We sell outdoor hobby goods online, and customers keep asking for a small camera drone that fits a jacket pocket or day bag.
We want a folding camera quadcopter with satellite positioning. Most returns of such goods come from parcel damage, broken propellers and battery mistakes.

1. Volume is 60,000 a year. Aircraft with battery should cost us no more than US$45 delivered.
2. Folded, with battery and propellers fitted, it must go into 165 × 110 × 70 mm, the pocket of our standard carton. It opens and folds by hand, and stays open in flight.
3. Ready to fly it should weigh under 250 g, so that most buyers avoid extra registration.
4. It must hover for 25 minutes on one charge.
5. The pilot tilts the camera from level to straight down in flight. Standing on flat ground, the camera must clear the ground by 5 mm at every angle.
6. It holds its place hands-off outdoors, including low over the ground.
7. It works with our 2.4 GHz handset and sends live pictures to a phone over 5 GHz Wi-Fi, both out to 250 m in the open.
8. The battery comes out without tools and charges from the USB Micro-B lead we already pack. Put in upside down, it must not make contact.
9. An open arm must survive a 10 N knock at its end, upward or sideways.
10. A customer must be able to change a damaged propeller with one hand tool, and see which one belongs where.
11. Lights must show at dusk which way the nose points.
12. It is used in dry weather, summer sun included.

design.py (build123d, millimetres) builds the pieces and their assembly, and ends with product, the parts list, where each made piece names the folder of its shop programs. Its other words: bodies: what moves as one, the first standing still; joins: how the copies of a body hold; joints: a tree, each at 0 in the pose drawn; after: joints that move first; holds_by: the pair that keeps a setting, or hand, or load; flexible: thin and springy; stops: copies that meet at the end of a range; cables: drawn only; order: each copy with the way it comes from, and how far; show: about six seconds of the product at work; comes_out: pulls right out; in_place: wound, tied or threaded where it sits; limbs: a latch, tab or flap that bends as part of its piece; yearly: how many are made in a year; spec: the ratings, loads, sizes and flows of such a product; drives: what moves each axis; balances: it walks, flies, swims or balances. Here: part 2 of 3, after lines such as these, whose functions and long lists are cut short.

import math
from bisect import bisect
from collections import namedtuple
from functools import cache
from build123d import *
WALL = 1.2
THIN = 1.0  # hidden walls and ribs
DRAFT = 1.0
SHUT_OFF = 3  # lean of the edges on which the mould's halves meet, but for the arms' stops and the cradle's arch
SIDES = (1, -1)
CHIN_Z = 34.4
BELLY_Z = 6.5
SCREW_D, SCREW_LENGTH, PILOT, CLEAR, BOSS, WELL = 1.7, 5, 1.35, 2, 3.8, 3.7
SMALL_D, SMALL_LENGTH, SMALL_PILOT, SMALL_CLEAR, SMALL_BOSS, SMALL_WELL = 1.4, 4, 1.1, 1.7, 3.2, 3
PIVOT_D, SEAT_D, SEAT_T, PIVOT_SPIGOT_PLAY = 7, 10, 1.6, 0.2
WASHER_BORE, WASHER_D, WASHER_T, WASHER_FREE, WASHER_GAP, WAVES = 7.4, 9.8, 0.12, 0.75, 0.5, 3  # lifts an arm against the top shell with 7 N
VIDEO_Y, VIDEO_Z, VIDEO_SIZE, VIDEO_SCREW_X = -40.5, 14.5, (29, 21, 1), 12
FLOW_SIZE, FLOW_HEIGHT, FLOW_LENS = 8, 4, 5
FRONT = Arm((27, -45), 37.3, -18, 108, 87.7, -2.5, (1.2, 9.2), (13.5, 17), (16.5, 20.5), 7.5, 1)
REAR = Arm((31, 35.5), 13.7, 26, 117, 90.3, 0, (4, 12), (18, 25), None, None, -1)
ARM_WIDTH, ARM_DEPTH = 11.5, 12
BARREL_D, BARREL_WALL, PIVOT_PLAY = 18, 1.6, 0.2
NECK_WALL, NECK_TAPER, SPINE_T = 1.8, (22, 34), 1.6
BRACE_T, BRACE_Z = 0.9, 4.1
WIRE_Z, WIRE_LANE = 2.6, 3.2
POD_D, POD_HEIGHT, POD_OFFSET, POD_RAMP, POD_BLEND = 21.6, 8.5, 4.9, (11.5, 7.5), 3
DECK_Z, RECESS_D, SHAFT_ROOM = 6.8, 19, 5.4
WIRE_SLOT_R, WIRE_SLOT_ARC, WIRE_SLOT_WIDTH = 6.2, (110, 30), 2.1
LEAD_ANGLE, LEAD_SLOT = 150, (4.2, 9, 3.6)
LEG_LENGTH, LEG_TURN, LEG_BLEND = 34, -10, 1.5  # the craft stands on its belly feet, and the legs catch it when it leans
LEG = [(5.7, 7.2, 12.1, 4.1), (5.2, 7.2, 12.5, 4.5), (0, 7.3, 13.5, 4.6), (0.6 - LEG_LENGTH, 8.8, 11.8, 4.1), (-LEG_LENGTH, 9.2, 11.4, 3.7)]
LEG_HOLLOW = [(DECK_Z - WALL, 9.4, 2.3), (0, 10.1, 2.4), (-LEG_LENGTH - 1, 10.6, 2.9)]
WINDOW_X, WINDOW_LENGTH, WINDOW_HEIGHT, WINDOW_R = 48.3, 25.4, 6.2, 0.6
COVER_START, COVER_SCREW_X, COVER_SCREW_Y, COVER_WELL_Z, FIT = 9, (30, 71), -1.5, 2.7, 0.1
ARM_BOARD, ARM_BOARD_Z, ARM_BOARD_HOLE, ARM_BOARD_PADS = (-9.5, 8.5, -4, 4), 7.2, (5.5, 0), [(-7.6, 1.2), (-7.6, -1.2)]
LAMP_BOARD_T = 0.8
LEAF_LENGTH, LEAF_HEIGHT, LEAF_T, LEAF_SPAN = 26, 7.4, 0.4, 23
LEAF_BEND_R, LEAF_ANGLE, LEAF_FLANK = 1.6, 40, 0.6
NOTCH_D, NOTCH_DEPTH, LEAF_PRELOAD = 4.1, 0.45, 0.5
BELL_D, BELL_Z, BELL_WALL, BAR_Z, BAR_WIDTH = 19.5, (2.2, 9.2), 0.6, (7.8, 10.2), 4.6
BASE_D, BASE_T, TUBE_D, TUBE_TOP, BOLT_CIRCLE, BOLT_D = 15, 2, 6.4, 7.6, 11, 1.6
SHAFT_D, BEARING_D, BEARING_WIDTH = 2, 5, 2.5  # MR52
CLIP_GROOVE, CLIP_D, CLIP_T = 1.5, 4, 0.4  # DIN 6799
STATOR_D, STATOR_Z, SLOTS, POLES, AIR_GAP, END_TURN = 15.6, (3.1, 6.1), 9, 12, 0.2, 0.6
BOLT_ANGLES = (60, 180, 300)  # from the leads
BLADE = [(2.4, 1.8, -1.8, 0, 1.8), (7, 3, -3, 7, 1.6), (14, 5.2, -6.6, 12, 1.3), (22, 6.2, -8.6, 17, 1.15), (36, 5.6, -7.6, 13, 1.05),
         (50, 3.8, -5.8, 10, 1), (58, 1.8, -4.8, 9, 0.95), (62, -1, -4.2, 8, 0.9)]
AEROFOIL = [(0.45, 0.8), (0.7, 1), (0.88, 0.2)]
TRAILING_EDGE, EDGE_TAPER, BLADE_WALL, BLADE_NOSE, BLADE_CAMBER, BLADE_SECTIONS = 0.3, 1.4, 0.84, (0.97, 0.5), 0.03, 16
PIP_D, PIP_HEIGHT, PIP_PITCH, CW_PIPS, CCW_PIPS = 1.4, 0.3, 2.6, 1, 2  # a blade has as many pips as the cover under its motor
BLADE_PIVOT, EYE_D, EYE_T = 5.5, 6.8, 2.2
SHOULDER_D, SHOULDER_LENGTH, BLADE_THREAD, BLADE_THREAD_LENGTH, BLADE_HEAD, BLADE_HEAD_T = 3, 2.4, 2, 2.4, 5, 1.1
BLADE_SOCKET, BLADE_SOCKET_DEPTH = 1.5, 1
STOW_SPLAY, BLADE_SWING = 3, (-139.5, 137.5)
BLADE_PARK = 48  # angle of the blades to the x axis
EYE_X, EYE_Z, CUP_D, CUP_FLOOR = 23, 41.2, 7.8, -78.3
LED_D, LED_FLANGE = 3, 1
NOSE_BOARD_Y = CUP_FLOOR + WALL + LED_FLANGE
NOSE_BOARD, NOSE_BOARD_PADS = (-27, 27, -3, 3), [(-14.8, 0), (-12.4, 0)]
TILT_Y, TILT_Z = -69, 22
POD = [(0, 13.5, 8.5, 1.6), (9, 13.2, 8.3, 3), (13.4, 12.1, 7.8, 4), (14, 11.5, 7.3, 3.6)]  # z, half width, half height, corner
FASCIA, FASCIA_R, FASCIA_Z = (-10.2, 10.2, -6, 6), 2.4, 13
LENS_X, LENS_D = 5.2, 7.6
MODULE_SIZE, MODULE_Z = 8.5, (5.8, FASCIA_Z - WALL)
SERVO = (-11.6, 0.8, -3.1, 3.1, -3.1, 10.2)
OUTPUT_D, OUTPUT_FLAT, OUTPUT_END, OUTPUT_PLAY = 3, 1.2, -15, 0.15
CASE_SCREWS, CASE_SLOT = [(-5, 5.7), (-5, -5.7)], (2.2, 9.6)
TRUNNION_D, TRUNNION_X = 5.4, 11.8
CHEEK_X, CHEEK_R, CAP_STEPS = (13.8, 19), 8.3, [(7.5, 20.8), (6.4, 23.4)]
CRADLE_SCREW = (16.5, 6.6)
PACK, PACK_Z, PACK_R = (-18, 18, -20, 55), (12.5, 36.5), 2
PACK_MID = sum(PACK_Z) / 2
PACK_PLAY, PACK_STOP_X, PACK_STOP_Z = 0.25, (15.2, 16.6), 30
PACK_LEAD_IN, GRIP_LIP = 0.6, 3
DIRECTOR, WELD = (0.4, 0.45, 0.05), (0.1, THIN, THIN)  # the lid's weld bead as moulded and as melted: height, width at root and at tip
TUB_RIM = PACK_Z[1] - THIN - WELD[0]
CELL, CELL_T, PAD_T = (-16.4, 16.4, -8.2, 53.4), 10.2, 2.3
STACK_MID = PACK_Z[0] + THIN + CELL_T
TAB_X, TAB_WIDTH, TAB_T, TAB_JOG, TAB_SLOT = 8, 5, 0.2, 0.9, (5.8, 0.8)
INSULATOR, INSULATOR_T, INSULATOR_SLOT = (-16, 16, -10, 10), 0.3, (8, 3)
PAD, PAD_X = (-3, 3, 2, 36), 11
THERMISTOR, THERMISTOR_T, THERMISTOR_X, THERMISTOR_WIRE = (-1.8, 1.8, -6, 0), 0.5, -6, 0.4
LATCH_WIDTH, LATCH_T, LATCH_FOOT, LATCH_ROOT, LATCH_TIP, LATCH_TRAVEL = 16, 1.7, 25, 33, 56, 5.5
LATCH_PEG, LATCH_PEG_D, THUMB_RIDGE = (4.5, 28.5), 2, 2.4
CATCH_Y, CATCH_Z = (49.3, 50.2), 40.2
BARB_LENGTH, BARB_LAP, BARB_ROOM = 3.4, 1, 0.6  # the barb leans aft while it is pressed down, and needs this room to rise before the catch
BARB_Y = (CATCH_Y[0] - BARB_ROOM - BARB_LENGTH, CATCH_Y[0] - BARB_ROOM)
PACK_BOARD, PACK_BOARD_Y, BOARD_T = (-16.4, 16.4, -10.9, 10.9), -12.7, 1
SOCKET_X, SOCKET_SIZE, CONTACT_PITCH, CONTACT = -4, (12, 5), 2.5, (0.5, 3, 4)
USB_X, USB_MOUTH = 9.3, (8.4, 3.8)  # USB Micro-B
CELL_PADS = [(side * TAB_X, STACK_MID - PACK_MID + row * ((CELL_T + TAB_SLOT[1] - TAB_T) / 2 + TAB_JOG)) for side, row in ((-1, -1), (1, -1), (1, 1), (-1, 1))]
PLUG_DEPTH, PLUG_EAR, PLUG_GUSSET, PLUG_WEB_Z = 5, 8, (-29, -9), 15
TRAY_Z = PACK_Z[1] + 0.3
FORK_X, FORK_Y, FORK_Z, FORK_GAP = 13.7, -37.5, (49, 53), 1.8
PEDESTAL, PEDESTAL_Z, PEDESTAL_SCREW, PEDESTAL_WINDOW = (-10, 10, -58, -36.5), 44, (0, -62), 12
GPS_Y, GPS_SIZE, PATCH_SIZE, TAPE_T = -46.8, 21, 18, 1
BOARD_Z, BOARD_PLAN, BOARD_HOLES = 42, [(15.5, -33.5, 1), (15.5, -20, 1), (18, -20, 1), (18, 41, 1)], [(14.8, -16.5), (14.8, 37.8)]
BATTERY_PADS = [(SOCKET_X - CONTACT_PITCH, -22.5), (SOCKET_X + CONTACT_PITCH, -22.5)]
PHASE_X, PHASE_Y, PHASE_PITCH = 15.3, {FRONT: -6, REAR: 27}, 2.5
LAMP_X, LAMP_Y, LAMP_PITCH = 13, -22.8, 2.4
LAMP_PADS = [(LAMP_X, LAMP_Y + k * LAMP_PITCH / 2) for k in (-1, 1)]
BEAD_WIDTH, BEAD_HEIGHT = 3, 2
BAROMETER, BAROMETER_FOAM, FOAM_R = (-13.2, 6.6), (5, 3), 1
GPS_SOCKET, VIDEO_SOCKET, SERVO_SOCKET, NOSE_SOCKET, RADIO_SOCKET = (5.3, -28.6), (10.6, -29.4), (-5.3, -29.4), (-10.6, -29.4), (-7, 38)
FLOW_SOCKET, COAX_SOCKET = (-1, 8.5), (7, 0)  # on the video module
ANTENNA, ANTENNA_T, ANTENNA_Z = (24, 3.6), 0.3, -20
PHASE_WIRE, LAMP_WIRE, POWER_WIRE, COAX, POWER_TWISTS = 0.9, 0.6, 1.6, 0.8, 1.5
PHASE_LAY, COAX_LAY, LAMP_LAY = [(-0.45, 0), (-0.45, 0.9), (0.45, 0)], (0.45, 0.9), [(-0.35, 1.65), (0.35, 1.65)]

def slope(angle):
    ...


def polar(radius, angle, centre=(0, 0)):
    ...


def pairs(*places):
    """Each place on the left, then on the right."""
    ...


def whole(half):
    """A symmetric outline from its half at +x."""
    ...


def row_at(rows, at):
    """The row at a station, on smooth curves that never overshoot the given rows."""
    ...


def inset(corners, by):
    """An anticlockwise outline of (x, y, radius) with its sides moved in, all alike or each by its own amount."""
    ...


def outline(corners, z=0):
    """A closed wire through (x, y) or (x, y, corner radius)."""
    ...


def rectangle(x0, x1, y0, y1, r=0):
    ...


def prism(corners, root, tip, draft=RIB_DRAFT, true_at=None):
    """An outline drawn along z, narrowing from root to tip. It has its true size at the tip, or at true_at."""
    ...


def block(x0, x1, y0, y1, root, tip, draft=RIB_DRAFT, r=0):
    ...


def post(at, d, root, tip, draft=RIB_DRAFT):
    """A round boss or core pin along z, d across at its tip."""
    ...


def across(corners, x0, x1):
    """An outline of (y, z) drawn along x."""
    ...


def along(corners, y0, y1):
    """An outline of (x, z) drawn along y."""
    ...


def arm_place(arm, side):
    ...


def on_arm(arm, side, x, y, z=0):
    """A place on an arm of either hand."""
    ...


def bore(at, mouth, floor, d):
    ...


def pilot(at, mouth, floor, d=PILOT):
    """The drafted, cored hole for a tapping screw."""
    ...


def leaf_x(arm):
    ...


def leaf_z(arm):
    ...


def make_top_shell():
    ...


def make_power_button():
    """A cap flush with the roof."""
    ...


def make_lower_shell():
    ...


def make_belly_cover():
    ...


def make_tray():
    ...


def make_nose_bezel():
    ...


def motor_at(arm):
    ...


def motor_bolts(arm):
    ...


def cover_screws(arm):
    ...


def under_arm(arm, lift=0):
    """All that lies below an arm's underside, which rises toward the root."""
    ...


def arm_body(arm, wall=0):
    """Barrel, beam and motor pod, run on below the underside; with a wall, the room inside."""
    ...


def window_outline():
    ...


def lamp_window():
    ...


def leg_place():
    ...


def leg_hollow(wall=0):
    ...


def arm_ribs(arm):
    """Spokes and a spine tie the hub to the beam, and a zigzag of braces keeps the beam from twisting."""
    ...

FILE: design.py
@cache
def arm_moulding(arm):
    roof = ARM_DEPTH - WALL / 2
    with BuildPart() as part:
        add(arm_body(arm))
        add(arm_body(arm, WALL), mode=Mode.SUBTRACT)
        add(post((0, 0), SEAT_D - 0.1, arm.root[1] - WALL / 2, 0))
        add(under_arm(arm), mode=Mode.SUBTRACT)
        add(arm_ribs(arm))
        add([post(at, BOSS, roof, COVER_WELL_Z) for at in cover_screws(arm)])
        holes = [post((0, 0), PIVOT_D + PIVOT_PLAY, 0, arm.root[1]), bore(motor_at(arm), 0, POD_HEIGHT, SHAFT_ROOM)]
        holes.append(post((0, 0), PIVOT_D + PIVOT_PLAY, arm.root[0] - 0.1, arm.root[0] + 0.5, 40))
        holes += [pilot(at, COVER_WELL_Z, ARM_DEPTH - WALL) for at in cover_screws(arm)]
        holes += [bore(at, 0, POD_HEIGHT, BOLT_D + 0.3) for at in motor_bolts(arm)]
        holes.append(Pos(motor_at(arm)) * Rot(0, 0, LEAD_ANGLE) * block(*LEAD_SLOT[:2], -LEAD_SLOT[2] / 2, LEAD_SLOT[2] / 2, 0, POD_HEIGHT, 0, 1))
        for fold in (0, arm.fold):  # detent notches
            holes.append(post(polar(BARREL_D / 2 - NOTCH_DEPTH + NOTCH_D / 2, 180 + abs(arm.sweep) - fold), NOTCH_D, ARM_DEPTH + 1, arm.root[0] - 0.1))
        if arm is FRONT:
            add(leg_place() * Solid.make_loft([outline([(out, -half, 1.5), (out, half, 1.5), (inner, half, 0.4), (inner, -half, 0.4)], z)
                                               for z, inner, out, half in LEG], ruled=True))
            board_screw = (WINDOW_X + ARM_BOARD_HOLE[0], arm.middle)
            add(post(board_screw, SMALL_BOSS, roof, ARM_BOARD_Z))
            holes += [leg_hollow(), lamp_window(), pilot(board_screw, ARM_BOARD_Z, ARM_DEPTH - THIN, SMALL_PILOT)]
        add(holes, mode=Mode.SUBTRACT)
        with BuildSketch(Plane.XY.offset(arm.root[1])):
            with BuildLine(mode=Mode.PRIVATE):
                way = CenterArc((0, 0), WIRE_SLOT_R, *WIRE_SLOT_ARC)
            SlotArc(way, WIRE_SLOT_WIDTH)
        extrude(amount=-WALL, mode=Mode.SUBTRACT)
    return part.part


def other_hand(piece):
    with BuildPart() as part:
        mirror(piece, about=Plane.XZ)
    return part.part


def make_front_left_arm():
    return arm_moulding(FRONT)


def make_front_right_arm():
    return other_hand(arm_moulding(FRONT))


def make_rear_left_arm():
    return other_hand(arm_moulding(REAR))


def make_rear_right_arm():
    return arm_moulding(REAR)


def cover_wells(arm, wall=0):
    return [post(at, WELL - 0.2 + 2 * wall, -1, COVER_WELL_Z - THIN + wall, DRAFT) for at in cover_screws(arm)]


def pips(count, x, y, root, tip):
    return [post((x + k * PIP_PITCH, y), PIP_D, root, tip, 10) for k in range(count)]


@cache
def arm_cover(arm, count):
    widths = [(x, ARM_WIDTH / 2 - wall - 1.5 * FIT) for x, wall in zip((COVER_START, *NECK_TAPER, arm.reach), (NECK_WALL, NECK_WALL, WALL, WALL))]
    plan = [(x, arm.middle - side * half) for side in SIDES for x, half in widths[::side]]
    with BuildPart() as cover:
        add([prism(plan, 0, ARM_DEPTH, 0), post(motor_at(arm), POD_D - 2 * WALL - 3 * FIT, 0, THIN, 0)])
        add(under_arm(arm, THIN), mode=Mode.INTERSECT)
        add(cover_wells(arm, THIN))
        add([under_arm(arm), *cover_wells(arm), *[bore(at, 0, COVER_WELL_Z, CLEAR) for at in cover_screws(arm)]], mode=Mode.SUBTRACT)
        if arm is FRONT:
            split(bisect_by=Plane(polar(LEG[0][1] - FIT, LEG_TURN, motor_at(arm)), z_dir=polar(1, LEG_TURN)), keep=Keep.BOTTOM)
            end, half = LEG[0][1] - FIT, LEG[1][3]
            blend = [(end - 3.4, 0.1), (end - 0.8, -0.1, LEG_BLEND), (end - 0.6, -1.8), (end - 0.05, -1.8), (end, 0), (end, 0.1)]
            add(leg_place() * along(blend, -half, half))  # blends the underside into the leg
        with BuildSketch():
            with Locations(motor_at(arm)), GridLocations(3.2, 0, 3, 1):
                SlotOverall(9, 1.4, rotation=90)
        extrude(amount=THIN, both=True, mode=Mode.SUBTRACT)
        add(pips(count, COVER_SCREW_X[1] + 5, arm.middle, THIN / 4, -PIP_HEIGHT))
    return cover.part


def make_front_left_cover():
    return arm_cover(FRONT, CW_PIPS)


def make_front_right_cover():
    return other_hand(arm_cover(FRONT, CCW_PIPS))


def make_rear_left_cover():
    return other_hand(arm_cover(REAR, CCW_PIPS))


def make_rear_right_cover():
    return arm_cover(REAR, CW_PIPS)


def make_arm_lens():
    """A pane in the arm's front wall, on two feet that the cover traps."""
    near, lean, top = -ARM_WIDTH / 2, WINDOW_HEIGHT * slope(DRAFT), WINDOW_HEIGHT
    section = [(near, 0), (near + WALL, 0), (near + WALL, THIN + 0.05), (-near - WALL - FIT, THIN + 0.05), (-near - WALL - FIT, 2.1),
               (near + WALL + 0.15, 2.1), (near + WALL + 0.05, top), (near + lean, top)]
    half = WINDOW_LENGTH / 2 - FIT
    with BuildPart() as lens:
        add(across(section, -WINDOW_LENGTH, WINDOW_LENGTH))
        add(along(inset(window_outline(), FIT), -ARM_WIDTH, ARM_WIDTH), mode=Mode.INTERSECT)
        add(block(-half - 1.5, half + 1.5, near + WALL + FIT, -near - WALL - FIT, THIN + 0.05, 2.1, 0))
        add(block(2 - half, half - 2, near + 3, ARM_WIDTH, 0, top, 0, 1), mode=Mode.SUBTRACT)
    return lens.part


def make_detent_spring():
    """A strip along x, its back on z = 0, with a rounded nose toward +z."""
    # Drawn free, with its nose in the barrel that bows it back
    r = LEAF_BEND_R + LEAF_T / 2
    foot = 2 * r * math.sin(math.radians(LEAF_ANGLE)) + LEAF_FLANK * math.cos(math.radians(LEAF_ANGLE)) - r * slope(LEAF_ANGLE / 2)
    line = [(LEAF_LENGTH / 2, -5), (LEAF_LENGTH / 2, 0), (foot, 0, r), (0, foot * slope(LEAF_ANGLE), r), (-foot, 0, r), (-LEAF_LENGTH / 2, 0), (-LEAF_LENGTH / 2, -5)]
    front, back = (inset(line, [0, by, by, by, by, 0, 0])[1:-1] for by in (-LEAF_T / 2, LEAF_T / 2))
    with BuildPart() as spring:
        add(along([(x, z + LEAF_T / 2, radius) for x, z, radius in (*front, *reversed(back))], -LEAF_HEIGHT / 2, LEAF_HEIGHT / 2))
    return spring.part


def ring(outer, inner, z0, z1):
    with BuildPart() as part:
        with BuildSketch(Plane.XY.offset(z0)):
            Circle(outer / 2)
            Circle(inner / 2, mode=Mode.SUBTRACT)
        extrude(amount=z1 - z0)
    return part.part


def make_wave_washer():
    # Drawn free, with its crests in the hub that presses it down
    swing = (WASHER_FREE - WASHER_T) / 2
    rims = [Edge.make_spline([Vector(*polar(d / 2, turn), swing * (1 - math.cos(math.radians(WAVES * turn)))) for turn in range(0, 360, 15)], periodic=True)
            for d in (WASHER_BORE, WASHER_D)]
    with BuildPart() as washer:
        add(Solid.extrude(Face.make_surface_from_curves(*rims), (0, 0, WASHER_T)))
    return washer.part


def make_motor_base():
    """The leads leave along +x."""
    with BuildPart() as base:
        add([ring(BASE_D, 3.6, 0, BASE_T), ring(TUBE_D, 3.6, BASE_T, TUBE_TOP)])
        add([bore((0, 0), z, z + BEARING_WIDTH, BEARING_D) for z in (0, TUBE_TOP - BEARING_WIDTH)], mode=Mode.SUBTRACT)
        add([bore(polar(BOLT_CIRCLE / 2, angle), 0, BASE_T, BOLT_D) for angle in BOLT_ANGLES], mode=Mode.SUBTRACT)
        add(block(*LEAD_SLOT[:2], -LEAD_SLOT[2] / 2, LEAD_SLOT[2] / 2, 0, BASE_T, 0, 1), mode=Mode.SUBTRACT)
    return base.part


def make_motor_bearing():
    return ring(BEARING_D, SHAFT_D, 0, BEARING_WIDTH)


def make_motor_stator():
    with BuildPart() as stator:
        with BuildSketch(Plane.XY.offset(STATOR_Z[0])):
            Circle(STATOR_D / 2)
            Circle(STATOR_D / 2 - 0.6, mode=Mode.SUBTRACT)
            with PolarLocations(STATOR_D / 2, SLOTS, 180 / SLOTS):
                Rectangle(2, 1.2, mode=Mode.SUBTRACT)
            with PolarLocations(5.5, SLOTS):
                Rectangle(3.8, 1.3)
            Circle(TUBE_D / 2 + 0.8)
            Circle(TUBE_D / 2, mode=Mode.SUBTRACT)
        extrude(amount=STATOR_Z[1] - STATOR_Z[0])
    return stator.part


def make_motor_winding():
    low, high = STATOR_Z
    coil = across(rectangle(-1.45, 1.45, low - END_TURN, high + END_TURN, 0.8), 4.2, 6.9).cut(across(rectangle(-0.65, 0.65, low, high), 4, 7))
    with BuildPart() as winding:
        add(ring(9.2, 7.6, low - 0.5, low - 0.1))
        with PolarLocations(0, SLOTS):
            add(coil)
    return winding.part


def make_motor_magnets():
    with BuildPart() as magnets:
        with BuildSketch(Plane.XY.offset(STATOR_Z[0] - 0.5)):
            Circle(BELL_D / 2 - BELL_WALL)
            Circle(STATOR_D / 2 + AIR_GAP, mode=Mode.SUBTRACT)
            with PolarLocations(STATOR_D / 2, POLES):
                Rectangle(2, 0.7, mode=Mode.SUBTRACT)
        extrude(amount=STATOR_Z[1] - STATOR_Z[0] + 1)
    return magnets.part


def make_motor_bell():
    """Can, spoked top, the raised bar that takes the blades, and the shaft."""
    low, high = BELL_Z
    with BuildPart() as bell:
        add([ring(BELL_D, BELL_D - 2 * BELL_WALL, low, high - 1), ring(BELL_D, BELL_D - 3.6, high - 1, high)])
        fillet(bell.edges().group_by(Axis.Z)[-1].sort_by(SortBy.RADIUS)[-1], 0.7)
        with BuildSketch(Plane.XY.offset(high - 1)):
            for angle in (0, 60, 120):
                Rectangle(BELL_D - 3, 1.4, rotation=angle)
        extrude(amount=1)
        with BuildSketch(Plane.XY.offset(BAR_Z[0])):
            SlotCenterToCenter(2 * BLADE_PIVOT, BAR_WIDTH)
        extrude(amount=BAR_Z[1] - BAR_Z[0])
        add([post((0, 0), SHAFT_D, -1.2, BAR_Z[1], 0), post((0, 0), 2.4, BAR_Z[1], BAR_Z[1] + 0.6, 40)])
        add([ring(SHAFT_D + 1, CLIP_GROOVE, -CLIP_T - 0.1, -0.05), *[bore((side * BLADE_PIVOT, 0), *BAR_Z, BLADE_THREAD) for side in SIDES]], mode=Mode.SUBTRACT)
        add([bore((side * BLADE_PIVOT, 0), BAR_Z[1], BAR_Z[1] - 0.4, BLADE_THREAD + 0.15) for side in SIDES], mode=Mode.SUBTRACT)
    return bell.part


def make_motor_clip():
    with BuildPart() as clip:
        add(ring(CLIP_D, CLIP_GROOVE, 0, CLIP_T))
        add(block(0, CLIP_D, -0.6, 0.6, 0, CLIP_T, 0), mode=Mode.SUBTRACT)
    return clip.part


def blade_sections():
    """For each station the camber line from trailing edge to nose, with the half thickness at each point."""
    for k in range(BLADE_SECTIONS):
        x = BLADE[0][0] + (BLADE[-1][0] - BLADE[0][0]) * k / (BLADE_SECTIONS - 1)
        lead, trail, pitch, thick = row_at(BLADE, x)
        chord, line = lead - trail, []
        shank = max(thick - BLADE[3][-1], 0)  # the edge thickens toward the eye
        tail = [(0, TRAILING_EDGE + shank), (min(EDGE_TAPER / chord, 0.25), BLADE_WALL + shank)]
        for share, depth in [*tail, *[(share, BLADE_WALL + (thick - BLADE_WALL) * fullness) for share, fullness in AEROFOIL], BLADE_NOSE, (1, 0)]:
            z = EYE_T / 2 + (share - 0.5) * chord * slope(pitch) + BLADE_CAMBER * chord * (4 * share * (1 - share) - 0.7)
            line.append((Vector(x, trail + share * chord, z), Vector(0, 0, depth / 2)))
        yield line


@cache
def blade_moulding(count):
    """Turns anticlockwise, seen from above."""
    wires, shares = [], [0, 0.2, *[share for share, _ in (*AEROFOIL, BLADE_NOSE)]]
    steps = [*[1 - math.sqrt(1 - share) for share in shares], 1, *[1 + math.sqrt(1 - share) for share in reversed(shares)]]
    for line in blade_sections():
        skin = [*[p + half for p, half in line], *[p - half for p, half in reversed(line[:-1])]]
        wires.append(Wire([Edge.make_spline(skin, parameters=steps), Edge.make_line(skin[-1], skin[0])]))
    with BuildPart() as blade:
        add([Solid.make_loft(wires), post((0, 0), EYE_D, 0, EYE_T, 0)])
        add(pips(count, BLADE[1][0], 0, EYE_T / 2, (EYE_T + BLADE[1][-1]) / 2 + PIP_HEIGHT))
        add(bore((0, 0), 0, EYE_T, SHOULDER_D + 0.2), mode=Mode.SUBTRACT)
    return blade.part


def make_blade_ccw():
    return blade_moulding(CCW_PIPS)


@cache
def make_blade_cw():
    return other_hand(blade_moulding(CW_PIPS))


def blade_screw_profile():
    top = SHOULDER_LENGTH + BLADE_HEAD_T
    return [(0, -BLADE_THREAD_LENGTH), (BLADE_THREAD / 2, -BLADE_THREAD_LENGTH), (BLADE_THREAD / 2, 0), (SHOULDER_D / 2, 0), (SHOULDER_D / 2, SHOULDER_LENGTH),
            (BLADE_HEAD / 2, SHOULDER_LENGTH), (BLADE_HEAD / 2, top - 0.4), (BLADE_HEAD / 2 - 0.5, top), (0, top)]


def make_blade_screw():
    with BuildPart() as screw:
        revolve(Plane.XZ * Face(outline(blade_screw_profile())), Axis.Z)
        with BuildSketch(Plane.XY.offset(SHOULDER_LENGTH + BLADE_HEAD_T)):
            RegularPolygon(BLADE_SOCKET / 2, 6, major_radius=False)
        extrude(amount=-BLADE_SOCKET_DEPTH, mode=Mode.SUBTRACT)
    return screw.part


def pan_screw(d, length, head, height, tip, point):
    with BuildPart() as screw:
        profile = [(0, -length), (tip / 2, -length), (d / 2, point - length), (d / 2, 0), (head / 2, 0), (head / 2, 0.55 * height), (0.33 * head, height), (0, height)]
        revolve(Plane.XZ * Face(outline(profile)), Axis.Z)
        with BuildSketch(Plane.XY.offset(height)):
            for angle in (0, 90):
                Rectangle(0.55 * head, 0.14 * head, rotation=angle)
        extrude(amount=-0.55 * height, mode=Mode.SUBTRACT)
    return screw.part


def make_tapping_screw(d=SCREW_D, length=SCREW_LENGTH):
    return pan_screw(d, length, 1.9 * d, 0.83 * d, 0.3, 0.8 * d)


def make_motor_screw():
    return pan_screw(BOLT_D, 3, 3.2, 1.3, 1.2, 0.2)


def pod_front(wall=0):
    rows = POD if not wall else [(-1, *POD[0][1:]), POD[1], (FASCIA_Z - wall, 12.45, 8, 3.7)]
    return Solid.make_loft([outline(inset(rectangle(-x, x, -y, y, r), wall), z) for z, x, y, r in rows], ruled=True)


def pod_back(wall=0):
    """A drum about the tilt axis, with slightly coned ends."""
    _, x, r, corner = POD[0]
    profile = inset([(x + 0.1, -1), (x - 0.15, r, corner), (0.15 - x, r, corner), (-x - 0.1, -1)], [wall, wall, wall, 1])
    return Solid.revolve(Face(outline([(x, max(round(y, 1), 0) if r else 0, r) for x, y, r in profile])), 360, Axis.X)


def trunnion_bore():
    return Plane.YZ * bore((0, 0), -20, 20, TRUNNION_D + 0.25)


def make_camera_front_case():
    x0, x1, _, half, _, nose = SERVO
    with BuildPart() as inside:
        add([block(x - SMALL_BOSS / 2, x + SMALL_BOSS / 2, y - math.copysign(SMALL_BOSS / 2, y), 2 * y, FASCIA_Z, 0, r=1.2) for x, y in CASE_SCREWS])
        for x in (x0 + 2, x1 - 1.8):  # forks that hold the servo
            add(block(x - THIN / 2, x + THIN / 2, -9, 9, FASCIA_Z, 3.2))
        add(block(x0 - 1, x1, -half - 0.05, half + 0.05, -1, nose + 0.05), mode=Mode.SUBTRACT)
        add(pod_front(WALL / 2), mode=Mode.INTERSECT)
    with BuildPart() as case:
        add(pod_front())
        add([pod_front(WALL), trunnion_bore(), block(*CASE_SLOT, -10, -6, -1, 1.5, 3)], mode=Mode.SUBTRACT)
        add(inside.part)
        add([prism(inset(rectangle(*FASCIA, FASCIA_R), -FIT), FASCIA_Z, FASCIA_Z + 2, 0), bore((LENS_X, 0), 11, 15, LENS_D + 0.2)], mode=Mode.SUBTRACT)
        add([pilot(at, 0, 5.5, SMALL_PILOT) for at in CASE_SCREWS], mode=Mode.SUBTRACT)
    return case.part


def case_wells(wall=0):
    return [post(at, SMALL_WELL + 1.7 * wall, -10, wall - THIN) for at in CASE_SCREWS]


def lead_slot():
    """The leads pass here at every tilt."""
    return block(*CASE_SLOT, -10, 1.5, 1, -10, SHUT_OFF)


def make_camera_rear_case():
    x0, x1, _, _, heel, _ = SERVO
    with BuildPart() as room:
        add(pod_back(WALL))
        add([*case_wells(THIN), *[block(x - THIN / 2, x + THIN / 2, -9, 9, -10, heel - 0.05) for x in (x0 + 2, x1 - 1)]], mode=Mode.SUBTRACT)
    with BuildPart() as case:
        add(pod_back())
        add(room.part, mode=Mode.SUBTRACT)
        split(bisect_by=Plane.XY, keep=Keep.BOTTOM)
        add([trunnion_bore(), lead_slot(), *case_wells(), *[bore(at, 1, -2, SMALL_CLEAR) for at in CASE_SCREWS]], mode=Mode.SUBTRACT)
    return case.part


def make_camera_fascia():
    with BuildPart() as fascia:
        add(block(*FASCIA, FASCIA_Z, FASCIA_Z + THIN, 0, FASCIA_R))
        add(bore((LENS_X, 0), FASCIA_Z, FASCIA_Z + THIN, LENS_D + 0.2), mode=Mode.SUBTRACT)
    return fascia.part


def make_nose_camera():
    with BuildPart() as module:
        with BuildSketch(Plane.XY.offset(MODULE_Z[0])):
            Rectangle(MODULE_SIZE, MODULE_SIZE)
        extrude(amount=MODULE_Z[1] - MODULE_Z[0])
        face = FASCIA_Z + THIN - FIT
        revolve(Plane.XZ * Face(outline([(0, MODULE_Z[1]), (LENS_D / 2, MODULE_Z[1]), (LENS_D / 2, face), (LENS_D / 2 - 0.9, face - 0.5), (0, face - 0.3)])), Axis.Z)
    return module.part


def make_tilt_servo():
    with BuildPart() as servo:
        add(block(*SERVO, 0, 0.5))
        add(Plane.YZ * bore((0, 0), SERVO[0], SERVO[0] + 3, OUTPUT_D + 0.06), mode=Mode.SUBTRACT)
    return servo.part


def flatted(x0, x1, play=0):
    """The servo's output section along x."""
    return (Plane.YZ * bore((0, 0), x0, x1, OUTPUT_D + play)).cut(across(rectangle(-3, 3, OUTPUT_FLAT + play / 2, 3), x0, x1))


def make_servo_output():
    with BuildPart() as output:
        add([flatted(OUTPUT_END, SERVO[0]), Plane.YZ * bore((0, 0), SERVO[0], SERVO[0] + 2.95, OUTPUT_D)])
        add(Plane.YZ * bore((0, 0), OUTPUT_END, OUTPUT_END + SMALL_LENGTH, SMALL_PILOT), mode=Mode.SUBTRACT)
    return output.part


def cheek_rooms(reach=CHEEK_X[1] + 1):
    """The left cheek's hollow with the flatted bore through both trunnions, and the right one's with the seat of the horn screw."""
    floor, seat = CHEEK_X[0] + WALL + 0.2, OUTPUT_END - WALL
    left, right = (Plane.YZ * post((0, 0), 2 * (CHEEK_R - WALL - 0.2), side * reach, side * floor, DRAFT) for side in SIDES)
    return [left.fuse(flatted(OUTPUT_END, floor + 1, OUTPUT_PLAY)),
            right.cut(Plane.YZ * post((0, 0), TRUNNION_D, -floor, seat, SHUT_OFF)).fuse(Plane.YZ * bore((0, 0), seat - 1, OUTPUT_END, SMALL_CLEAR))]


def cradle_arch():
    """The opening under the cradle's bridge."""
    return block(0.1 - CHEEK_X[0], CHEEK_X[0] - 0.1, CRADLE_SCREW[1] - 2.5, CRADLE_SCREW[1] + 2.5, -1, CHIN_Z - TILT_Z - 2)


def make_camera_cradle():
    """Two hollow cheeks with trunnions, hung from a bridge; the origin is on the tilt axis."""
    inner, outer = CHEEK_X
    x, y = CRADLE_SCREW
    top = CHIN_Z - TILT_Z
    with BuildPart() as cradle:
        revolve(Face(outline([(TRUNNION_X, 0), (outer, 0), (outer, CHEEK_R, 0.4), (inner + 0.3, CHEEK_R, 0.8), (inner, TRUNNION_D / 2), (TRUNNION_X, TRUNNION_D / 2, 0.3)])), Axis.X)
        mirror(about=Plane.YZ)
        add(block(-x - BOSS / 2, x + BOSS / 2, y - 1.7, y + 1.7, 0, top, r=1).cut(cradle_arch()))
        add([*cheek_rooms(), *[pilot(at, top, top - 6.5) for at in pairs(CRADLE_SCREW)]], mode=Mode.SUBTRACT)
    return cradle.part


def cap_body(wall=0):
    (wide, step), (narrow, end) = [(r - wall, x - CHEEK_X[1] - wall) for r, x in CAP_STEPS]
    spigot = CHEEK_R - WALL - 0.25 - wall
    flange = [(spigot, 0), (wide, 0), (wide, step, 0.6), (narrow, step)] if not wall else [(spigot, step)]
    profile = [(0, -1.5), (spigot, -1.5), *flange, (narrow - 0.2, end, 1.8 - wall), (0, end)]
    return Solid.revolve(Plane.XZ * Face(outline(profile)), 360, Axis.Z)


def make_cheek_cap():
    with BuildPart() as cap:
        add(cap_body())
        add(cap_body(WALL), mode=Mode.SUBTRACT)
    return cap.part


def pack_body(wall=0, top=TUB_RIM):
    return prism(inset(rectangle(*PACK, PACK_R), wall), top, PACK_Z[0] + wall, 0.6, TUB_RIM)


def pack_ports(start=PACK[2] - 1):
    """Mouths of the power socket and the charging socket."""
    ports = ((SOCKET_X, SOCKET_SIZE[0] + 0.4, SOCKET_SIZE[1] + 0.4), (USB_X, *USB_MOUTH))
    return [along(rectangle(x - w / 2, x + w / 2, PACK_MID - h / 2, PACK_MID + h / 2, 0.3), start, PACK[2] + 1.3) for x, w, h in ports]


def pack_lead_in(z, way):
    """The chamfer on the pack's upper or lower front edge."""
    return across([(PACK[2] - 1, z - way * (PACK_LEAD_IN + 1)), (PACK[2] + PACK_LEAD_IN + 1, z + way), (PACK[2] - 1, z + way)], *PACK[:2])


def board_guides(x0, x1, root, tip):
    """A rib before and behind the battery's board, on each side."""
    return [block(side * x0, side * x1, y, y + BRACE_T, root, tip, 0.5) for side in SIDES for y in (PACK_BOARD_Y + 0.2, PACK_BOARD_Y - BOARD_T - 0.2 - BRACE_T)]


def make_battery_tub():
    with BuildPart() as tub:
        add([pack_body(), block(-LATCH_WIDTH / 2, LATCH_WIDTH / 2, PACK[3] - 1.5, PACK[3] - 0.4, PACK_Z[0] + THIN / 4, PACK_Z[0] - GRIP_LIP, DRAFT, 0.5)])
        add([pack_body(THIN, PACK_Z[1]), *pack_ports(), pack_lead_in(PACK_Z[0], -1)], mode=Mode.SUBTRACT)
        add(board_guides(PACK[1] - 2.4, PACK[1] - 0.7, PACK_Z[0] + 0.5, PACK_Z[1] - 5))
    return tub.part


def make_battery_lid(bead=WELD):
    """It is moulded with an energy director all round, which the weld spreads over the tub's rim."""
    top, (height, root, tip), seam = PACK_Z[1], bead, inset(rectangle(*PACK, PACK_R), THIN / 2)
    outer, inner = (Solid.make_loft([outline(inset(seam, -side * width / 2), top - THIN - drop) for drop, width in ((height, tip), (0, root))], ruled=True) for side in SIDES)
    with BuildPart() as lid:
        add([block(*PACK, top - THIN, top, 0, PACK_R), outer.cut(inner)])
        add(pack_lead_in(top + FIT, 1), mode=Mode.SUBTRACT)
        for side in SIDES:  # lips that locate the lid for welding
            add(block(side * (PACK[1] - 2), side * (PACK[1] - THIN - FIT), CELL[2], PACK[3] - 3, top - THIN, top - THIN - 1, 0))
        for end, way in zip(PACK[2:], SIDES):
            add(block(PACK[0] + 3, PACK[1] - 3, end + way * (THIN + FIT), end + way * 2, top - THIN, top - THIN - 1, 0))
        add([post(at, LATCH_PEG_D, top, top + LATCH_T - 0.2) for at in pairs(LATCH_PEG)])
    return lid.part


def latch_line(y, up):
    """A point so far above the underside of the latch, which rises from its foot."""
    return y, PACK_Z[1] + max(y - LATCH_ROOT, 0) * slope(LATCH_TRAVEL) + up


def make_battery_latch():
    """A tongue on the outside of the closed pack. Its barb catches behind the top shell's tail, and the lid is its stop."""
    ramp, face = BARB_Y
    side_view = [*[latch_line(y, 0) for y in (LATCH_FOOT, LATCH_ROOT, LATCH_TIP)],
                 (*latch_line(LATCH_TIP - FIT, LATCH_T + THUMB_RIDGE), 0.5), (*latch_line(LATCH_TIP - 1.5, LATCH_T + THUMB_RIDGE), 0.5), (*latch_line(LATCH_TIP - 1.7, LATCH_T), 0.5),
                 latch_line(face, LATCH_T), (face - 0.03, CATCH_Z + BARB_LAP), (face - 0.6, CATCH_Z + BARB_LAP), latch_line(ramp, LATCH_T),
                 latch_line(LATCH_ROOT, LATCH_T), latch_line(LATCH_FOOT + FIT, LATCH_T)]
    with BuildPart() as latch:
        add(across(side_view, -LATCH_WIDTH, LATCH_WIDTH))
        add(prism(rectangle(-LATCH_WIDTH / 2, LATCH_WIDTH / 2, 0, 70), PACK_Z[1] - 1, 50, DRAFT, PACK_Z[1]), mode=Mode.INTERSECT)
        add([bore(at, PACK_Z[1], CATCH_Z, LATCH_PEG_D + 0.2) for at in pairs(LATCH_PEG)], mode=Mode.SUBTRACT)
    return latch.part


def make_cell():
    """The pouch stands on z = 0; its two tabs jog toward +z and pass through the battery's board."""
    mid = CELL_T / 2
    way = [(CELL[2], mid), (CELL[2] - 1.5, mid), (PACK_BOARD_Y + 1.2, mid + TAB_JOG), (PACK_BOARD_Y - BOARD_T - 1, mid + TAB_JOG)]
    tab = [(y, z + side * TAB_T / 2) for side in SIDES for y, z in way[::side]]
    with BuildPart() as cell:
        add(along(rectangle(*CELL[:2], 0, CELL_T, 2), *CELL[2:]))
        add([across(tab, side * TAB_X - TAB_WIDTH / 2, side * TAB_X + TAB_WIDTH / 2) for side in SIDES])
    return cell.part


def make_cell_insulator():
    """Self-adhesive fish paper between the ends of the pouches and the board's solder joints."""
    with BuildPart() as sheet:
        with BuildSketch():
            add(Face(outline(rectangle(*INSULATOR, FOAM_R))))
            with GridLocations(2 * TAB_X, CELL_T, 2, 2):
                SlotOverall(*INSULATOR_SLOT, mode=Mode.SUBTRACT)
        extrude(amount=INSULATOR_T)
    return sheet.part


def plate(corners, thickness, holes=()):
    """A flat piece on z = 0 with holes (x, y, d)."""
    with BuildPart() as part:
        with BuildSketch():
            add(Face(outline(corners)))
            for x, y, d in holes:
                with Locations((x, y)):
                    Circle(d / 2, mode=Mode.SUBTRACT)
        extrude(amount=thickness)
    return part.part


def make_foam_pad():
    """One of two strips that the lid squeezes by 30%; the cells have room to swell between them."""
    return plate(rectangle(*PAD, FOAM_R), PAD_T)


def make_cell_thermistor():
    """A film sensor, taped flat on the upper cell."""
    return plate(rectangle(*THERMISTOR, 0.5), THERMISTOR_T)


def blades_of_plug():
    thick, high, long = CONTACT
    return [along(rectangle(k * CONTACT_PITCH - thick / 2, k * CONTACT_PITCH + thick / 2, -high / 2, high / 2), -PACK_PLAY, long + 1) for k in (-1.5, -0.5, 0.5, 1.5)]


def make_battery_socket():
    """The origin is in the middle of the socket, on the pack's front face."""
    w, h = SOCKET_SIZE
    with BuildPart() as socket:
        add(along(rectangle(-w / 2, w / 2, -h / 2, h / 2, 0.4), 1.4, PACK_BOARD_Y - BOARD_T - PACK[2]))
        add(blades_of_plug(), mode=Mode.SUBTRACT)
    return socket.part

def make_battery_plug():
    w, h = SOCKET_SIZE
    with BuildPart() as plug:
        add([along(rectangle(-w / 2, w / 2, -h / 2, h / 2), -PLUG_DEPTH, -PACK_PLAY), *blades_of_plug()])
        add(block(-PLUG_EAR - 2.2, PLUG_EAR + 2.2, -PLUG_DEPTH, -PACK_PLAY, -h / 2, WALL - h / 2, 0, 1))
        add([bore((side * PLUG_EAR, -PLUG_DEPTH / 2), -h, h, CLEAR) for side in SIDES], mode=Mode.SUBTRACT)
    return plug.part


def make_flight_board():
    return plate(whole(BOARD_PLAN), BOARD_T, [(x, y, CLEAR) for x, y in pairs(*BOARD_HOLES)])


def make_battery_board():
    with BuildPart() as board:
        with BuildSketch():
            add(Face(outline(rectangle(*PACK_BOARD, 0.5))))
            with Locations(CELL_PADS):
                SlotOverall(*TAB_SLOT, mode=Mode.SUBTRACT)
        extrude(amount=BOARD_T)
    return board.part


def make_arm_lamp_board():
    return plate(rectangle(*ARM_BOARD, 1), LAMP_BOARD_T, [(*ARM_BOARD_HOLE, SMALL_CLEAR)])


def make_nose_lamp_board():
    return plate(rectangle(*NOSE_BOARD, 1), LAMP_BOARD_T, [(x, 0, 0.9) for x, in pairs((EYE_X - 1.27,), (EYE_X + 1.27,))])


def make_nose_led():
    with BuildPart() as led:
        revolve(Plane.XZ * Face(outline([(0, 0), (1.9, 0), (1.9, LED_FLANGE), (LED_D / 2, LED_FLANGE), (LED_D / 2, 5.15, 1.4), (0, 5.15)])), Axis.Z)
        add([block(side, side * 1.5, -0.25, 0.25, 0, -4, 0) for side in SIDES])
    return led.part


def make_video_module():
    """Its shield and all four sockets are on top."""
    w, d, t = VIDEO_SIZE
    with BuildPart() as module:
        add(plate(rectangle(-w / 2, w / 2, -d / 2, d / 2, 1), t, [(side * VIDEO_SCREW_X, 0, CLEAR) for side in SIDES]))
        add([block(-9, 3, -6, 6, t, t + 1.8, 0, 0.5), block(1, 11, -d / 2, -d / 2 + 3.5, t, t + 1.2, 0), block(5, 11, d / 2 - 4, d / 2, t, t + 3, 0)])
        add([Pos(FLOW_SOCKET) * block(-4.5, 4.5, -1.5, 1.5, t, t + 3, 0), bore(COAX_SOCKET, t, t + 1.3, 2)])
    return module.part


def make_bottom_camera():
    with BuildPart() as camera:
        Box(FLOW_SIZE, FLOW_SIZE, FLOW_HEIGHT, align=(Align.CENTER, Align.CENTER, Align.MIN))
        add(post((0, 0), FLOW_LENS, 0, -THIN, 0))
    return camera.part


def make_wire_bead(wires=3, pitch=PHASE_PITCH, d=PHASE_WIRE):
    """Silicone over a row of solder joints, which takes the pull of the folding arm's wires."""
    with BuildPart() as bead:
        with BuildSketch():
            SlotCenterToCenter((wires - 1) * pitch, BEAD_WIDTH, rotation=90)
        extrude(amount=BEAD_HEIGHT)
        fillet(bead.edges().group_by(Axis.Z)[-1], 0.8)
        with GridLocations(0, pitch, 1, wires):
            Hole(d / 2)
    return bead.part


def make_barometer_foam():
    """Open-cell foam that keeps rotor wash and sunlight off the barometer."""
    size, thickness = BAROMETER_FOAM
    return plate(rectangle(-size / 2, size / 2, -size / 2, size / 2, FOAM_R), thickness)


def make_gps_tape():
    return plate(rectangle(-PATCH_SIZE / 2, PATCH_SIZE / 2, -PATCH_SIZE / 2, PATCH_SIZE / 2, FOAM_R), TAPE_T)


def make_gps_module():
    """Shield can, board and ceramic patch, from the bottom up."""
    with BuildPart() as module:
        for size, z0, z1 in ((PATCH_SIZE, 0, 1.8), (GPS_SIZE, 1.8, 2.6), (PATCH_SIZE, 2.6, 5.6)):
            with BuildSketch(Plane.XY.offset(z0)):
                RectangleRounded(size, size, 1.5)
            extrude(amount=z1 - z0)
    return module.part


def make_antenna():
    return plate(rectangle(-ANTENNA[0] / 2, ANTENNA[0] / 2, -ANTENNA[1] / 2, ANTENNA[1] / 2, 0.5), ANTENNA_T)


# Places. Each corner's copies are numbered front left, front right, rear left, rear right
Corner = namedtuple("Corner", "number name arm side")
CORNERS = [Corner(1, "front left", FRONT, 1), Corner(2, "front right", FRONT, -1), Corner(3, "rear left", REAR, 1), Corner(4, "rear right", REAR, -1)]
LIT = CORNERS[:2]
CLOCKWISE, ANTICLOCKWISE = [CORNERS[0], CORNERS[3]], CORNERS[1:3]
FLIP, FORWARD = Rot(180, 0, 0), Rot(90, 0, 0)
TILT_AXIS = Pos(0, TILT_Y, TILT_Z)
CAMERA = TILT_AXIS * FORWARD
NOSE_BOARD_AT = Pos(0, NOSE_BOARD_Y + LAMP_BOARD_T, EYE_Z) * FORWARD
PACK_BOARD_AT = Pos(0, PACK_BOARD_Y, PACK_MID) * FORWARD
CONNECTOR_AT = Pos(SOCKET_X, PACK[2], PACK_MID)


def motor_place(c):
    return on_arm(c.arm, c.side, *motor_at(c.arm), DECK_Z) * Rot(0, 0, LEAD_ANGLE * c.side * c.arm.hand)


def rotor_place(c):
    return on_arm(c.arm, c.side, *motor_at(c.arm), DECK_Z) * Rot(0, 0, (abs(c.arm.sweep) - BLADE_PARK) * c.side * c.arm.hand)


def blade_places(c):
    return [rotor_place(c) * Rot(0, 0, turn) * Pos(BLADE_PIVOT, 0, BAR_Z[1]) for turn in (0, 180)]


def lamp_place(c):
    return on_arm(c.arm, c.side, WINDOW_X, c.arm.middle, ARM_BOARD_Z) * FLIP


def antenna_place(c):
    """On the floor of the channel in a leg."""
    (z0, out0, _), (z1, out1, _) = LEG_HOLLOW[1:]
    down = Vector(out1 - out0, 0, z1 - z0)
    floor = Plane(Vector(out0, 0, z0) + down * ((ANTENNA_Z - z0) / down.Z), down, (down.Z, 0, -down.X))
    return on_arm(c.arm, c.side, *motor_at(c.arm)) * Rot(0, 0, LEG_TURN * c.side) * Location(floor)


def leaf_place(c):
    return Location(Plane((c.side * leaf_x(c.arm), c.arm.pivot[1], leaf_z(c.arm) + LEAF_HEIGHT / 2), (0, 1, 0), (c.side, 0, 0)))


def through(body, place, points):
    """Cable points given as (place, direction) in a piece's own frame."""
    frame = Plane(place)
    return [[body, list(frame.from_local_coords(p)), list((frame.from_local_coords(way) - frame.origin).normalized())] for p, way in points]


def in_arm(c, points):
    hand = c.side * c.arm.hand
    return through(f"{c.name} arm", arm_place(c.arm, c.side), [[(x, hand * y, z) for x, y, z in point] for point in points])


def in_body(points, side=1, body="frame"):
    return through(body, Pos(), [[(side * x, y, z) for x, y, z in point] for point in points])


UP, DOWN, INBOARD, AFT, AHEAD = (0, 0, 1), (0, 0, -1), (-1, 0, 0), (0, 1, 0), (0, -1, 0)


def onto_pad(x, y):
    """Straight down through a silicone bead to the flight board."""
    return [((x, y, BOARD_Z + BOARD_T + z), DOWN) for z in (BEAD_HEIGHT + 0.2, 0)]


def into_socket(x, y):
    return [((x, y, BOARD_Z + BOARD_T + z), DOWN) for z in (4.5, 0)]


def round_the_hub(arm, u, v):
    """A wire of an arm's loom, through the neck, under the bridges and up out of the barrel."""
    z, r = arm.root[0] + THIN + 0.55 + v, WIRE_SLOT_R + u
    return [((arm.rise[0], 0.4 + u, z + 0.2), INBOARD), *[((*polar(r, turn), z), (*polar(1, turn + 90), 0)) for turn in (35, 80)],
            ((*polar(r, sum(WIRE_SLOT_ARC) - 7 - math.degrees(v / r)), arm.root[1]), UP)]


def fold_loop(u, v):
    """A loop under the fender gives a front arm's loom its slack, and ends in the tray's fork."""
    r, y, z = 3.3, FRONT.pivot[1] - 1, FORK_Z[0] + PHASE_WIRE / 2 + v
    return [((FORK_X + 2 * r - u, y + 1.5, z + 0.8), AHEAD), ((FORK_X + r, y - r + u, z + 0.4), INBOARD), ((FORK_X + u, y, z), AFT), ((FORK_X + u, FORK_Y + 1, z), AFT)]


def phase_wire(c, k):
    """From the winding along the arm, round the pivot and up through the barrel to the flight board."""
    arm, (u, v) = c.arm, PHASE_LAY[k + 1]
    out, beside = Vector(polar(1, LEAD_ANGLE)), Vector(polar(k, LEAD_ANGLE - 90, motor_at(c.arm)))
    run = [(beside + out * 5.6 + Vector(0, 0, DECK_Z + STATOR_Z[0] - END_TURN), DOWN), (beside + out * 9.6 + Vector(0, 0, WIRE_Z + v), out),
           *[((x, arm.middle + WIRE_LANE + u, WIRE_Z + v), INBOARD) for x in reversed(COVER_SCREW_X)], *round_the_hub(arm, u, v)]
    y = PHASE_Y[arm] + k * PHASE_PITCH * arm.hand
    if arm is FRONT:
        inside = [*fold_loop(u, v), ((PHASE_X, y - 4, 49.5 + k), AFT)]
    else:  # a bow toward the tail gives the slack for folding
        inside = [((23, 35 - k, 30 - k / 2), (-0.7, 1, 0.2)), ((20.5, 39 - k, 35), UP), ((20.3, y + 3, BOARD_Z + 2.5), (0, -0.7, 1)), ((17.8, y + 0.5, BOARD_Z + 6), (-1, -0.4, 0))]
    return {"d": PHASE_WIRE, "finish": ("black rubber", "red rubber", "white rubber")[k],
            "through": in_arm(c, run) + in_body(inside + onto_pad(PHASE_X, y), c.side)}


def lamp_wire(c, k):
    """Blue joins the two +5 V pads and black the returns; the lamp board is the same in both arms."""
    (x, y), (pad_x, pad_y), (u, v) = ARM_BOARD_PADS[k], LAMP_PADS[k], LAMP_LAY[k]
    pad = through(f"{c.name} arm", lamp_place(c), [((x, y, LAMP_BOARD_T), UP), ((x - 2.5, y, ARM_BOARD_Z - WIRE_Z - 0.6), INBOARD)])
    run = [((COVER_SCREW_X[0] + 1, FRONT.middle + 1.5 + u, WIRE_Z + 0.9), INBOARD), *round_the_hub(FRONT, u, v)]
    inside = [*fold_loop(u, v), ((pad_x - 0.8, pad_y - 4, 50.5), AFT), *onto_pad(pad_x, pad_y)]
    return {"d": LAMP_WIRE, "finish": ("blue rubber", "black rubber")[k], "through": pad + in_arm(c, run) + in_body(inside, c.side)}


def antenna_lead(c):
    """Up a leg and along its arm: on the left down to the video module, on the right aft to the control radio."""
    u, v = COAX_LAY
    rise = polar(LEG_HOLLOW[1][1] - ANTENNA_T - COAX / 2 + FIT, LEG_TURN, motor_at(FRONT))
    run = [((*rise, ANTENNA_Z + ANTENNA[0] / 2 - 2), UP), ((*rise, -1.5), UP), ((*polar(5, LEG_TURN, motor_at(FRONT)), WIRE_Z), (*polar(-1, LEG_TURN), 0)),
           ((FRONT.reach - 7, FRONT.middle + WIRE_LANE, WIRE_Z + v), (-1, 0.2, 0)),
           *[((x, FRONT.middle + WIRE_LANE + u, WIRE_Z + v), INBOARD) for x in reversed(COVER_SCREW_X)], *round_the_hub(FRONT, u, v)]
    if c.side > 0:
        x, y = COAX_SOCKET
        inside = [*fold_loop(u, v)[:2], ((FORK_X - 0.5, -49, 45), DOWN), ((FORK_X - 0.5, -48, 23), DOWN), ((x, VIDEO_Y + y, VIDEO_Z + VIDEO_SIZE[2] + 1.7), (-0.6, 1, 0))]
    else:
        x, y = RADIO_SOCKET
        inside = [*fold_loop(u, v), ((FORK_X + u, -22, 51), AFT), ((-x, 0, 48), AFT), ((-x, y - 12, 48), AFT), ((-x, y, BOARD_Z + BOARD_T + 1.3), AFT)]
    return {"d": COAX, "finish": "grey rubber", "through": in_arm(c, run) + in_body(inside, c.side)}


def power_wire(k):
    """One of a twisted pair, which keeps its field from the compass; the loop lets the flight board be lifted."""
    (x, y), ahead, steps = BATTERY_PADS[k], PACK[2] - PLUG_DEPTH, round(4 * POWER_TWISTS)
    loop = Edge.make_tangent_arc((4, ahead - 8, PACK_MID), (1, 0, 0), (4, y, TRAY_Z - 1))

    def place(t):
        a, b = polar(POWER_WIRE / 2, 360 * POWER_TWISTS * t + 180 * k + 45)
        return loop @ t + (loop @ t - loop.arc_center).normalized() * a + loop.normal() * b

    twist = [(place(n / steps), place(min(n + 0.1, steps) / steps) - place(max(n - 0.1, 0) / steps)) for n in range(steps + 1)]
    return {"d": POWER_WIRE, "finish": ("red rubber", "black rubber")[k], "through": in_body([((x, ahead, PACK_MID), AHEAD), *twist, ((x, y, BOARD_Z), UP)])}


def thermistor_lead(pad):
    """From the cell's thermistor over the insulator to the battery's board."""
    (x, up), z = pad, STACK_MID + CELL_T + THERMISTOR_T / 2
    way = [(THERMISTOR[2], z), (CELL[2] - INSULATOR_T, z), (PACK_BOARD_Y, PACK_MID + up)]
    return {"d": THERMISTOR_WIRE, "finish": "black rubber", "through": in_body([((x, *at), AHEAD) for at in way], body="battery")}


def body_cables():
    """Every socket faces up or lies on top of its board, and is plugged once that board is screwed down."""
    video, edge, arch = VIDEO_Z + VIDEO_SIZE[2], BOARD_PLAN[0][1] - 0.8, BOARD_Z + 5.5
    video_front, video_back = (VIDEO_Y + way * VIDEO_SIZE[1] / 2 for way in (-1, 1))
    flow_x, flow_y = FLOW_SOCKET[0], VIDEO_Y + FLOW_SOCKET[1]
    runs = [(LAMP_WIRE, colour, in_body([((x, NOSE_BOARD_Y + LAMP_BOARD_T, EYE_Z), AFT), ((-12.5 + k, -62, EYE_Z), AFT), ((-11.2, -44, 45 + k), (0, 1, 0.6)),
                                         ((-11.2, -33, 50.5 + k), AFT), *into_socket(NOSE_SOCKET[0], NOSE_SOCKET[1] + k)]))
            for (x, _), k, colour in zip(NOSE_BOARD_PADS, (-0.5, 0.5), ("red rubber", "black rubber"))]
    runs += [
        (0.8, "white rubber", in_body([((GPS_SOCKET[0] + 2.5, GPS_Y + GPS_SIZE / 2, PEDESTAL_Z + 3.2), (0, 1, 0.6)), ((GPS_SOCKET[0] + 0.5, GPS_SOCKET[1] - 2.5, 49.8), (-0.3, 1, 0)),
                                       *into_socket(*GPS_SOCKET)])),
        (1.4, "white rubber", in_body([((8, video_back - 2, video + 3), UP), ((7, -36.5, 26), (-0.2, -0.5, 1)), ((3, edge, TRAY_Z - 1), UP), ((3, edge, arch), UP),
                                       ((6.8, (edge + VIDEO_SOCKET[1]) / 2, arch + 4.5), (1, 0.6, 0)), *into_socket(*VIDEO_SOCKET)])),
        (0.3, "orange plastic", through("camera", CAMERA, [((LENS_X + 2, 0, MODULE_Z[0]), DOWN)])
         + in_body([((LENS_X + 2, -59.5, TILT_Z), AFT), ((LENS_X + 2, -57, TILT_Z), AFT), ((LENS_X + 2, video_front, video + 0.6), AFT)])),
        (0.8, "red rubber", through("camera", CAMERA, [((SERVO[1], 0, 4), (1, 0, 0)), ((SERVO[1] + 3, 0, 1), DOWN)])
         + in_body([((SERVO[1] + 3, -59.5, TILT_Z), AFT), ((SERVO[1] + 3, -55, TILT_Z), AFT), ((-1, -50, TILT_Z), INBOARD), ((-8, -50, TILT_Z), INBOARD),
                    ((-13, -45, TILT_Z), AFT), ((SERVO_SOCKET[0], edge, 32), UP), ((SERVO_SOCKET[0], edge, arch), UP),
                    ((SERVO_SOCKET[0], (edge + SERVO_SOCKET[1]) / 2, arch + 2.5), AFT), *into_socket(*SERVO_SOCKET)])),
        # The bottom camera's flex folds back over it, so that the belly cover comes 20 clear while it is plugged
        (0.3, "orange plastic", in_body([((flow_x, VIDEO_Y - FLOW_SIZE / 2, BELLY_Z + FLOW_HEIGHT - 0.3), AHEAD), ((flow_x, video_front + 2, BELLY_Z + FLOW_HEIGHT - 0.3), AHEAD),
                                         ((flow_x, video_front + 0.5, VIDEO_Z - 2.7), UP), ((flow_x, video_front + 2, VIDEO_Z - 1), AFT), ((flow_x, video_back, VIDEO_Z - 1), AFT),
                                         ((flow_x, video_back + 2, video), UP), ((flow_x, video_back, video + 5.5), AHEAD), ((flow_x, flow_y, video + 3), DOWN)])),
    ]
    return [{"d": d, "finish": finish, "through": points} for d, finish, points in runs]


def copies(piece, number, each=1):
    """The names of the number-th set of copies."""
    return [f"{piece}-{(number - 1) * each + k + 1}" for k in range(each)]


def blade_copies(c):
    piece, hand = ("Blade CW", CLOCKWISE) if c in CLOCKWISE else ("Blade CCW", ANTICLOCKWISE)
    return copies(piece, hand.index(c) + 1, 2)


def arm_copy(c, piece="arm"):
    return f"{c.name.capitalize()} {piece}-1"


def stator_copies(c):
    return [f"Motor {part}-{c.number}" for part in ("base", "stator", "winding")] + copies("Motor bearing", c.number, 2)


def rotor_copies(c):
    return [f"Motor {part}-{c.number}" for part in ("bell", "magnets", "clip")]


def put(names, way=UP, travel=30):
    return {"put": [names] if isinstance(names, str) else names, "from": list(way), "travel": travel}


def arm_steps(c):
    lamp = [put(f"{piece}-{c.number}", DOWN, 45) for piece in ("Arm lamp board", "Lamp screw", "Antenna", "Arm lens") if c in LIT]
    return [{"put": [arm_copy(c)]}, put(stator_copies(c) + rotor_copies(c)), put(copies("Motor screw, nylon patch", c.number, 3), DOWN, 45), *lamp,
            put(arm_copy(c, "cover"), DOWN, 45), put(copies("Cover screw", c.number, 2), DOWN, 45)]


def corner_bodies(c):
    fixed = [name for step in arm_steps(c) for name in step["put"] if name not in rotor_copies(c)]
    return {f"{c.name} arm": fixed, f"{c.name} rotor": rotor_copies(c) + copies("Blade screw, thread lock", c.number, 2),
            **{f"{c.name} blade {k + 1}": [name] for k, name in enumerate(blade_copies(c))}}


def stowed(c, turns=0):
    """Before an arm folds, its rotor is set crosswise and both blades are laid back along it."""
    return {f"{c.name} rotor": 360 * turns + 90 + abs(c.arm.sweep) - BLADE_PARK, f"{c.name} blade 1": -90, f"{c.name} blade 2": 90 + STOW_SPLAY}


def corner_joints(c):
    hand, after = c.side * c.arm.hand, stowed(c)
    if c.arm is FRONT:
        rear = CORNERS[c.number + 1]
        after |= {**stowed(rear), f"{rear.name} fold": REAR.fold}
    return [{"name": f"{c.name} fold", "type": "hinge", "on": "frame", "moves": f"{c.name} arm", "at": list(on_arm(c.arm, c.side, 0, 0, sum(c.arm.root) / 2).position),
             "axis": [0, 0, hand], "range": [0, c.arm.fold], "after": after, "holds_by": [f"Detent spring-{c.number}", arm_copy(c)]},
            {"name": f"{c.name} rotor", "type": "hinge", "on": f"{c.name} arm", "moves": f"{c.name} rotor", "at": list(motor_place(c).position), "axis": [0, 0, -hand]},
            *[{"name": f"{c.name} blade {k + 1}", "type": "hinge", "on": f"{c.name} rotor", "moves": f"{c.name} blade {k + 1}", "at": list(place.position),
               "axis": [0, 0, hand], "range": list(BLADE_SWING), "holds_by": "load"} for k, place in enumerate(blade_places(c))]]


if __name__ == "__main__":
    screw, small_screw, motor_screw, blade_screw = make_tapping_screw(), make_tapping_screw(SMALL_D, SMALL_LENGTH), make_motor_screw(), make_blade_screw()
    base, stator, winding, bearing = make_motor_base(), make_motor_stator(), make_motor_winding(), make_motor_bearing()
    bell, magnets, clip = make_motor_bell(), make_motor_magnets(), make_motor_clip()
    spring, washer, lens, lamp_board = make_detent_spring(), make_wave_washer(), make_arm_lens(), make_arm_lamp_board()
    cap, led, cell, pad, antenna = make_cheek_cap(), make_nose_led(), make_cell(), make_foam_pad(), make_antenna()
    phase_bead, lamp_bead = make_wire_bead(3, PHASE_PITCH, PHASE_WIRE), make_wire_bead(2, LAMP_PITCH, LAMP_WIRE)
    assembly = Compound(children=[
        make_lower_shell(),  # Lower shell-1
        make_top_shell(),  # Top shell-1
        make_power_button(),  # Power button-1
        make_tray(),  # Tray-1
        make_belly_cover(),  # Belly cover-1
        make_nose_bezel(),  # Nose bezel-1
        arm_place(FRONT, 1) * make_front_left_arm(),  # Front left arm-1
        arm_place(FRONT, -1) * make_front_right_arm(),  # Front right arm-1
        arm_place(REAR, 1) * make_rear_left_arm(),  # Rear left arm-1
        arm_place(REAR, -1) * make_rear_right_arm(),  # Rear right arm-1
        arm_place(FRONT, 1) * make_front_left_cover(),  # Front left cover-1
        arm_place(FRONT, -1) * make_front_right_cover(),  # Front right cover-1
        arm_place(REAR, 1) * make_rear_left_cover(),  # Rear left cover-1
        arm_place(REAR, -1) * make_rear_right_cover(),  # Rear right cover-1
        *[on_arm(FRONT, c.side, WINDOW_X, FRONT.middle) * Rot(0, 0, 90 - 90 * c.side) * lens for c in LIT],  # Arm lens
        *[lamp_place(c) * lamp_board for c in LIT],  # Arm lamp board
        *[leaf_place(c) * spring for c in CORNERS],  # Detent spring
        *[on_arm(c.arm, c.side, 0, 0, c.arm.root[0] - WASHER_GAP) * washer for c in CORNERS],  # Wave washer
        *[motor_place(c) * base for c in CORNERS],  # Motor base
        *[motor_place(c) * stator for c in CORNERS],  # Motor stator
        *[motor_place(c) * winding for c in CORNERS],  # Motor winding
        *[motor_place(c) * Pos(0, 0, z) * bearing for c in CORNERS for z in (0, TUBE_TOP - BEARING_WIDTH)],  # Motor bearing
        *[rotor_place(c) * bell for c in CORNERS],  # Motor bell
        *[rotor_place(c) * magnets for c in CORNERS],  # Motor magnets
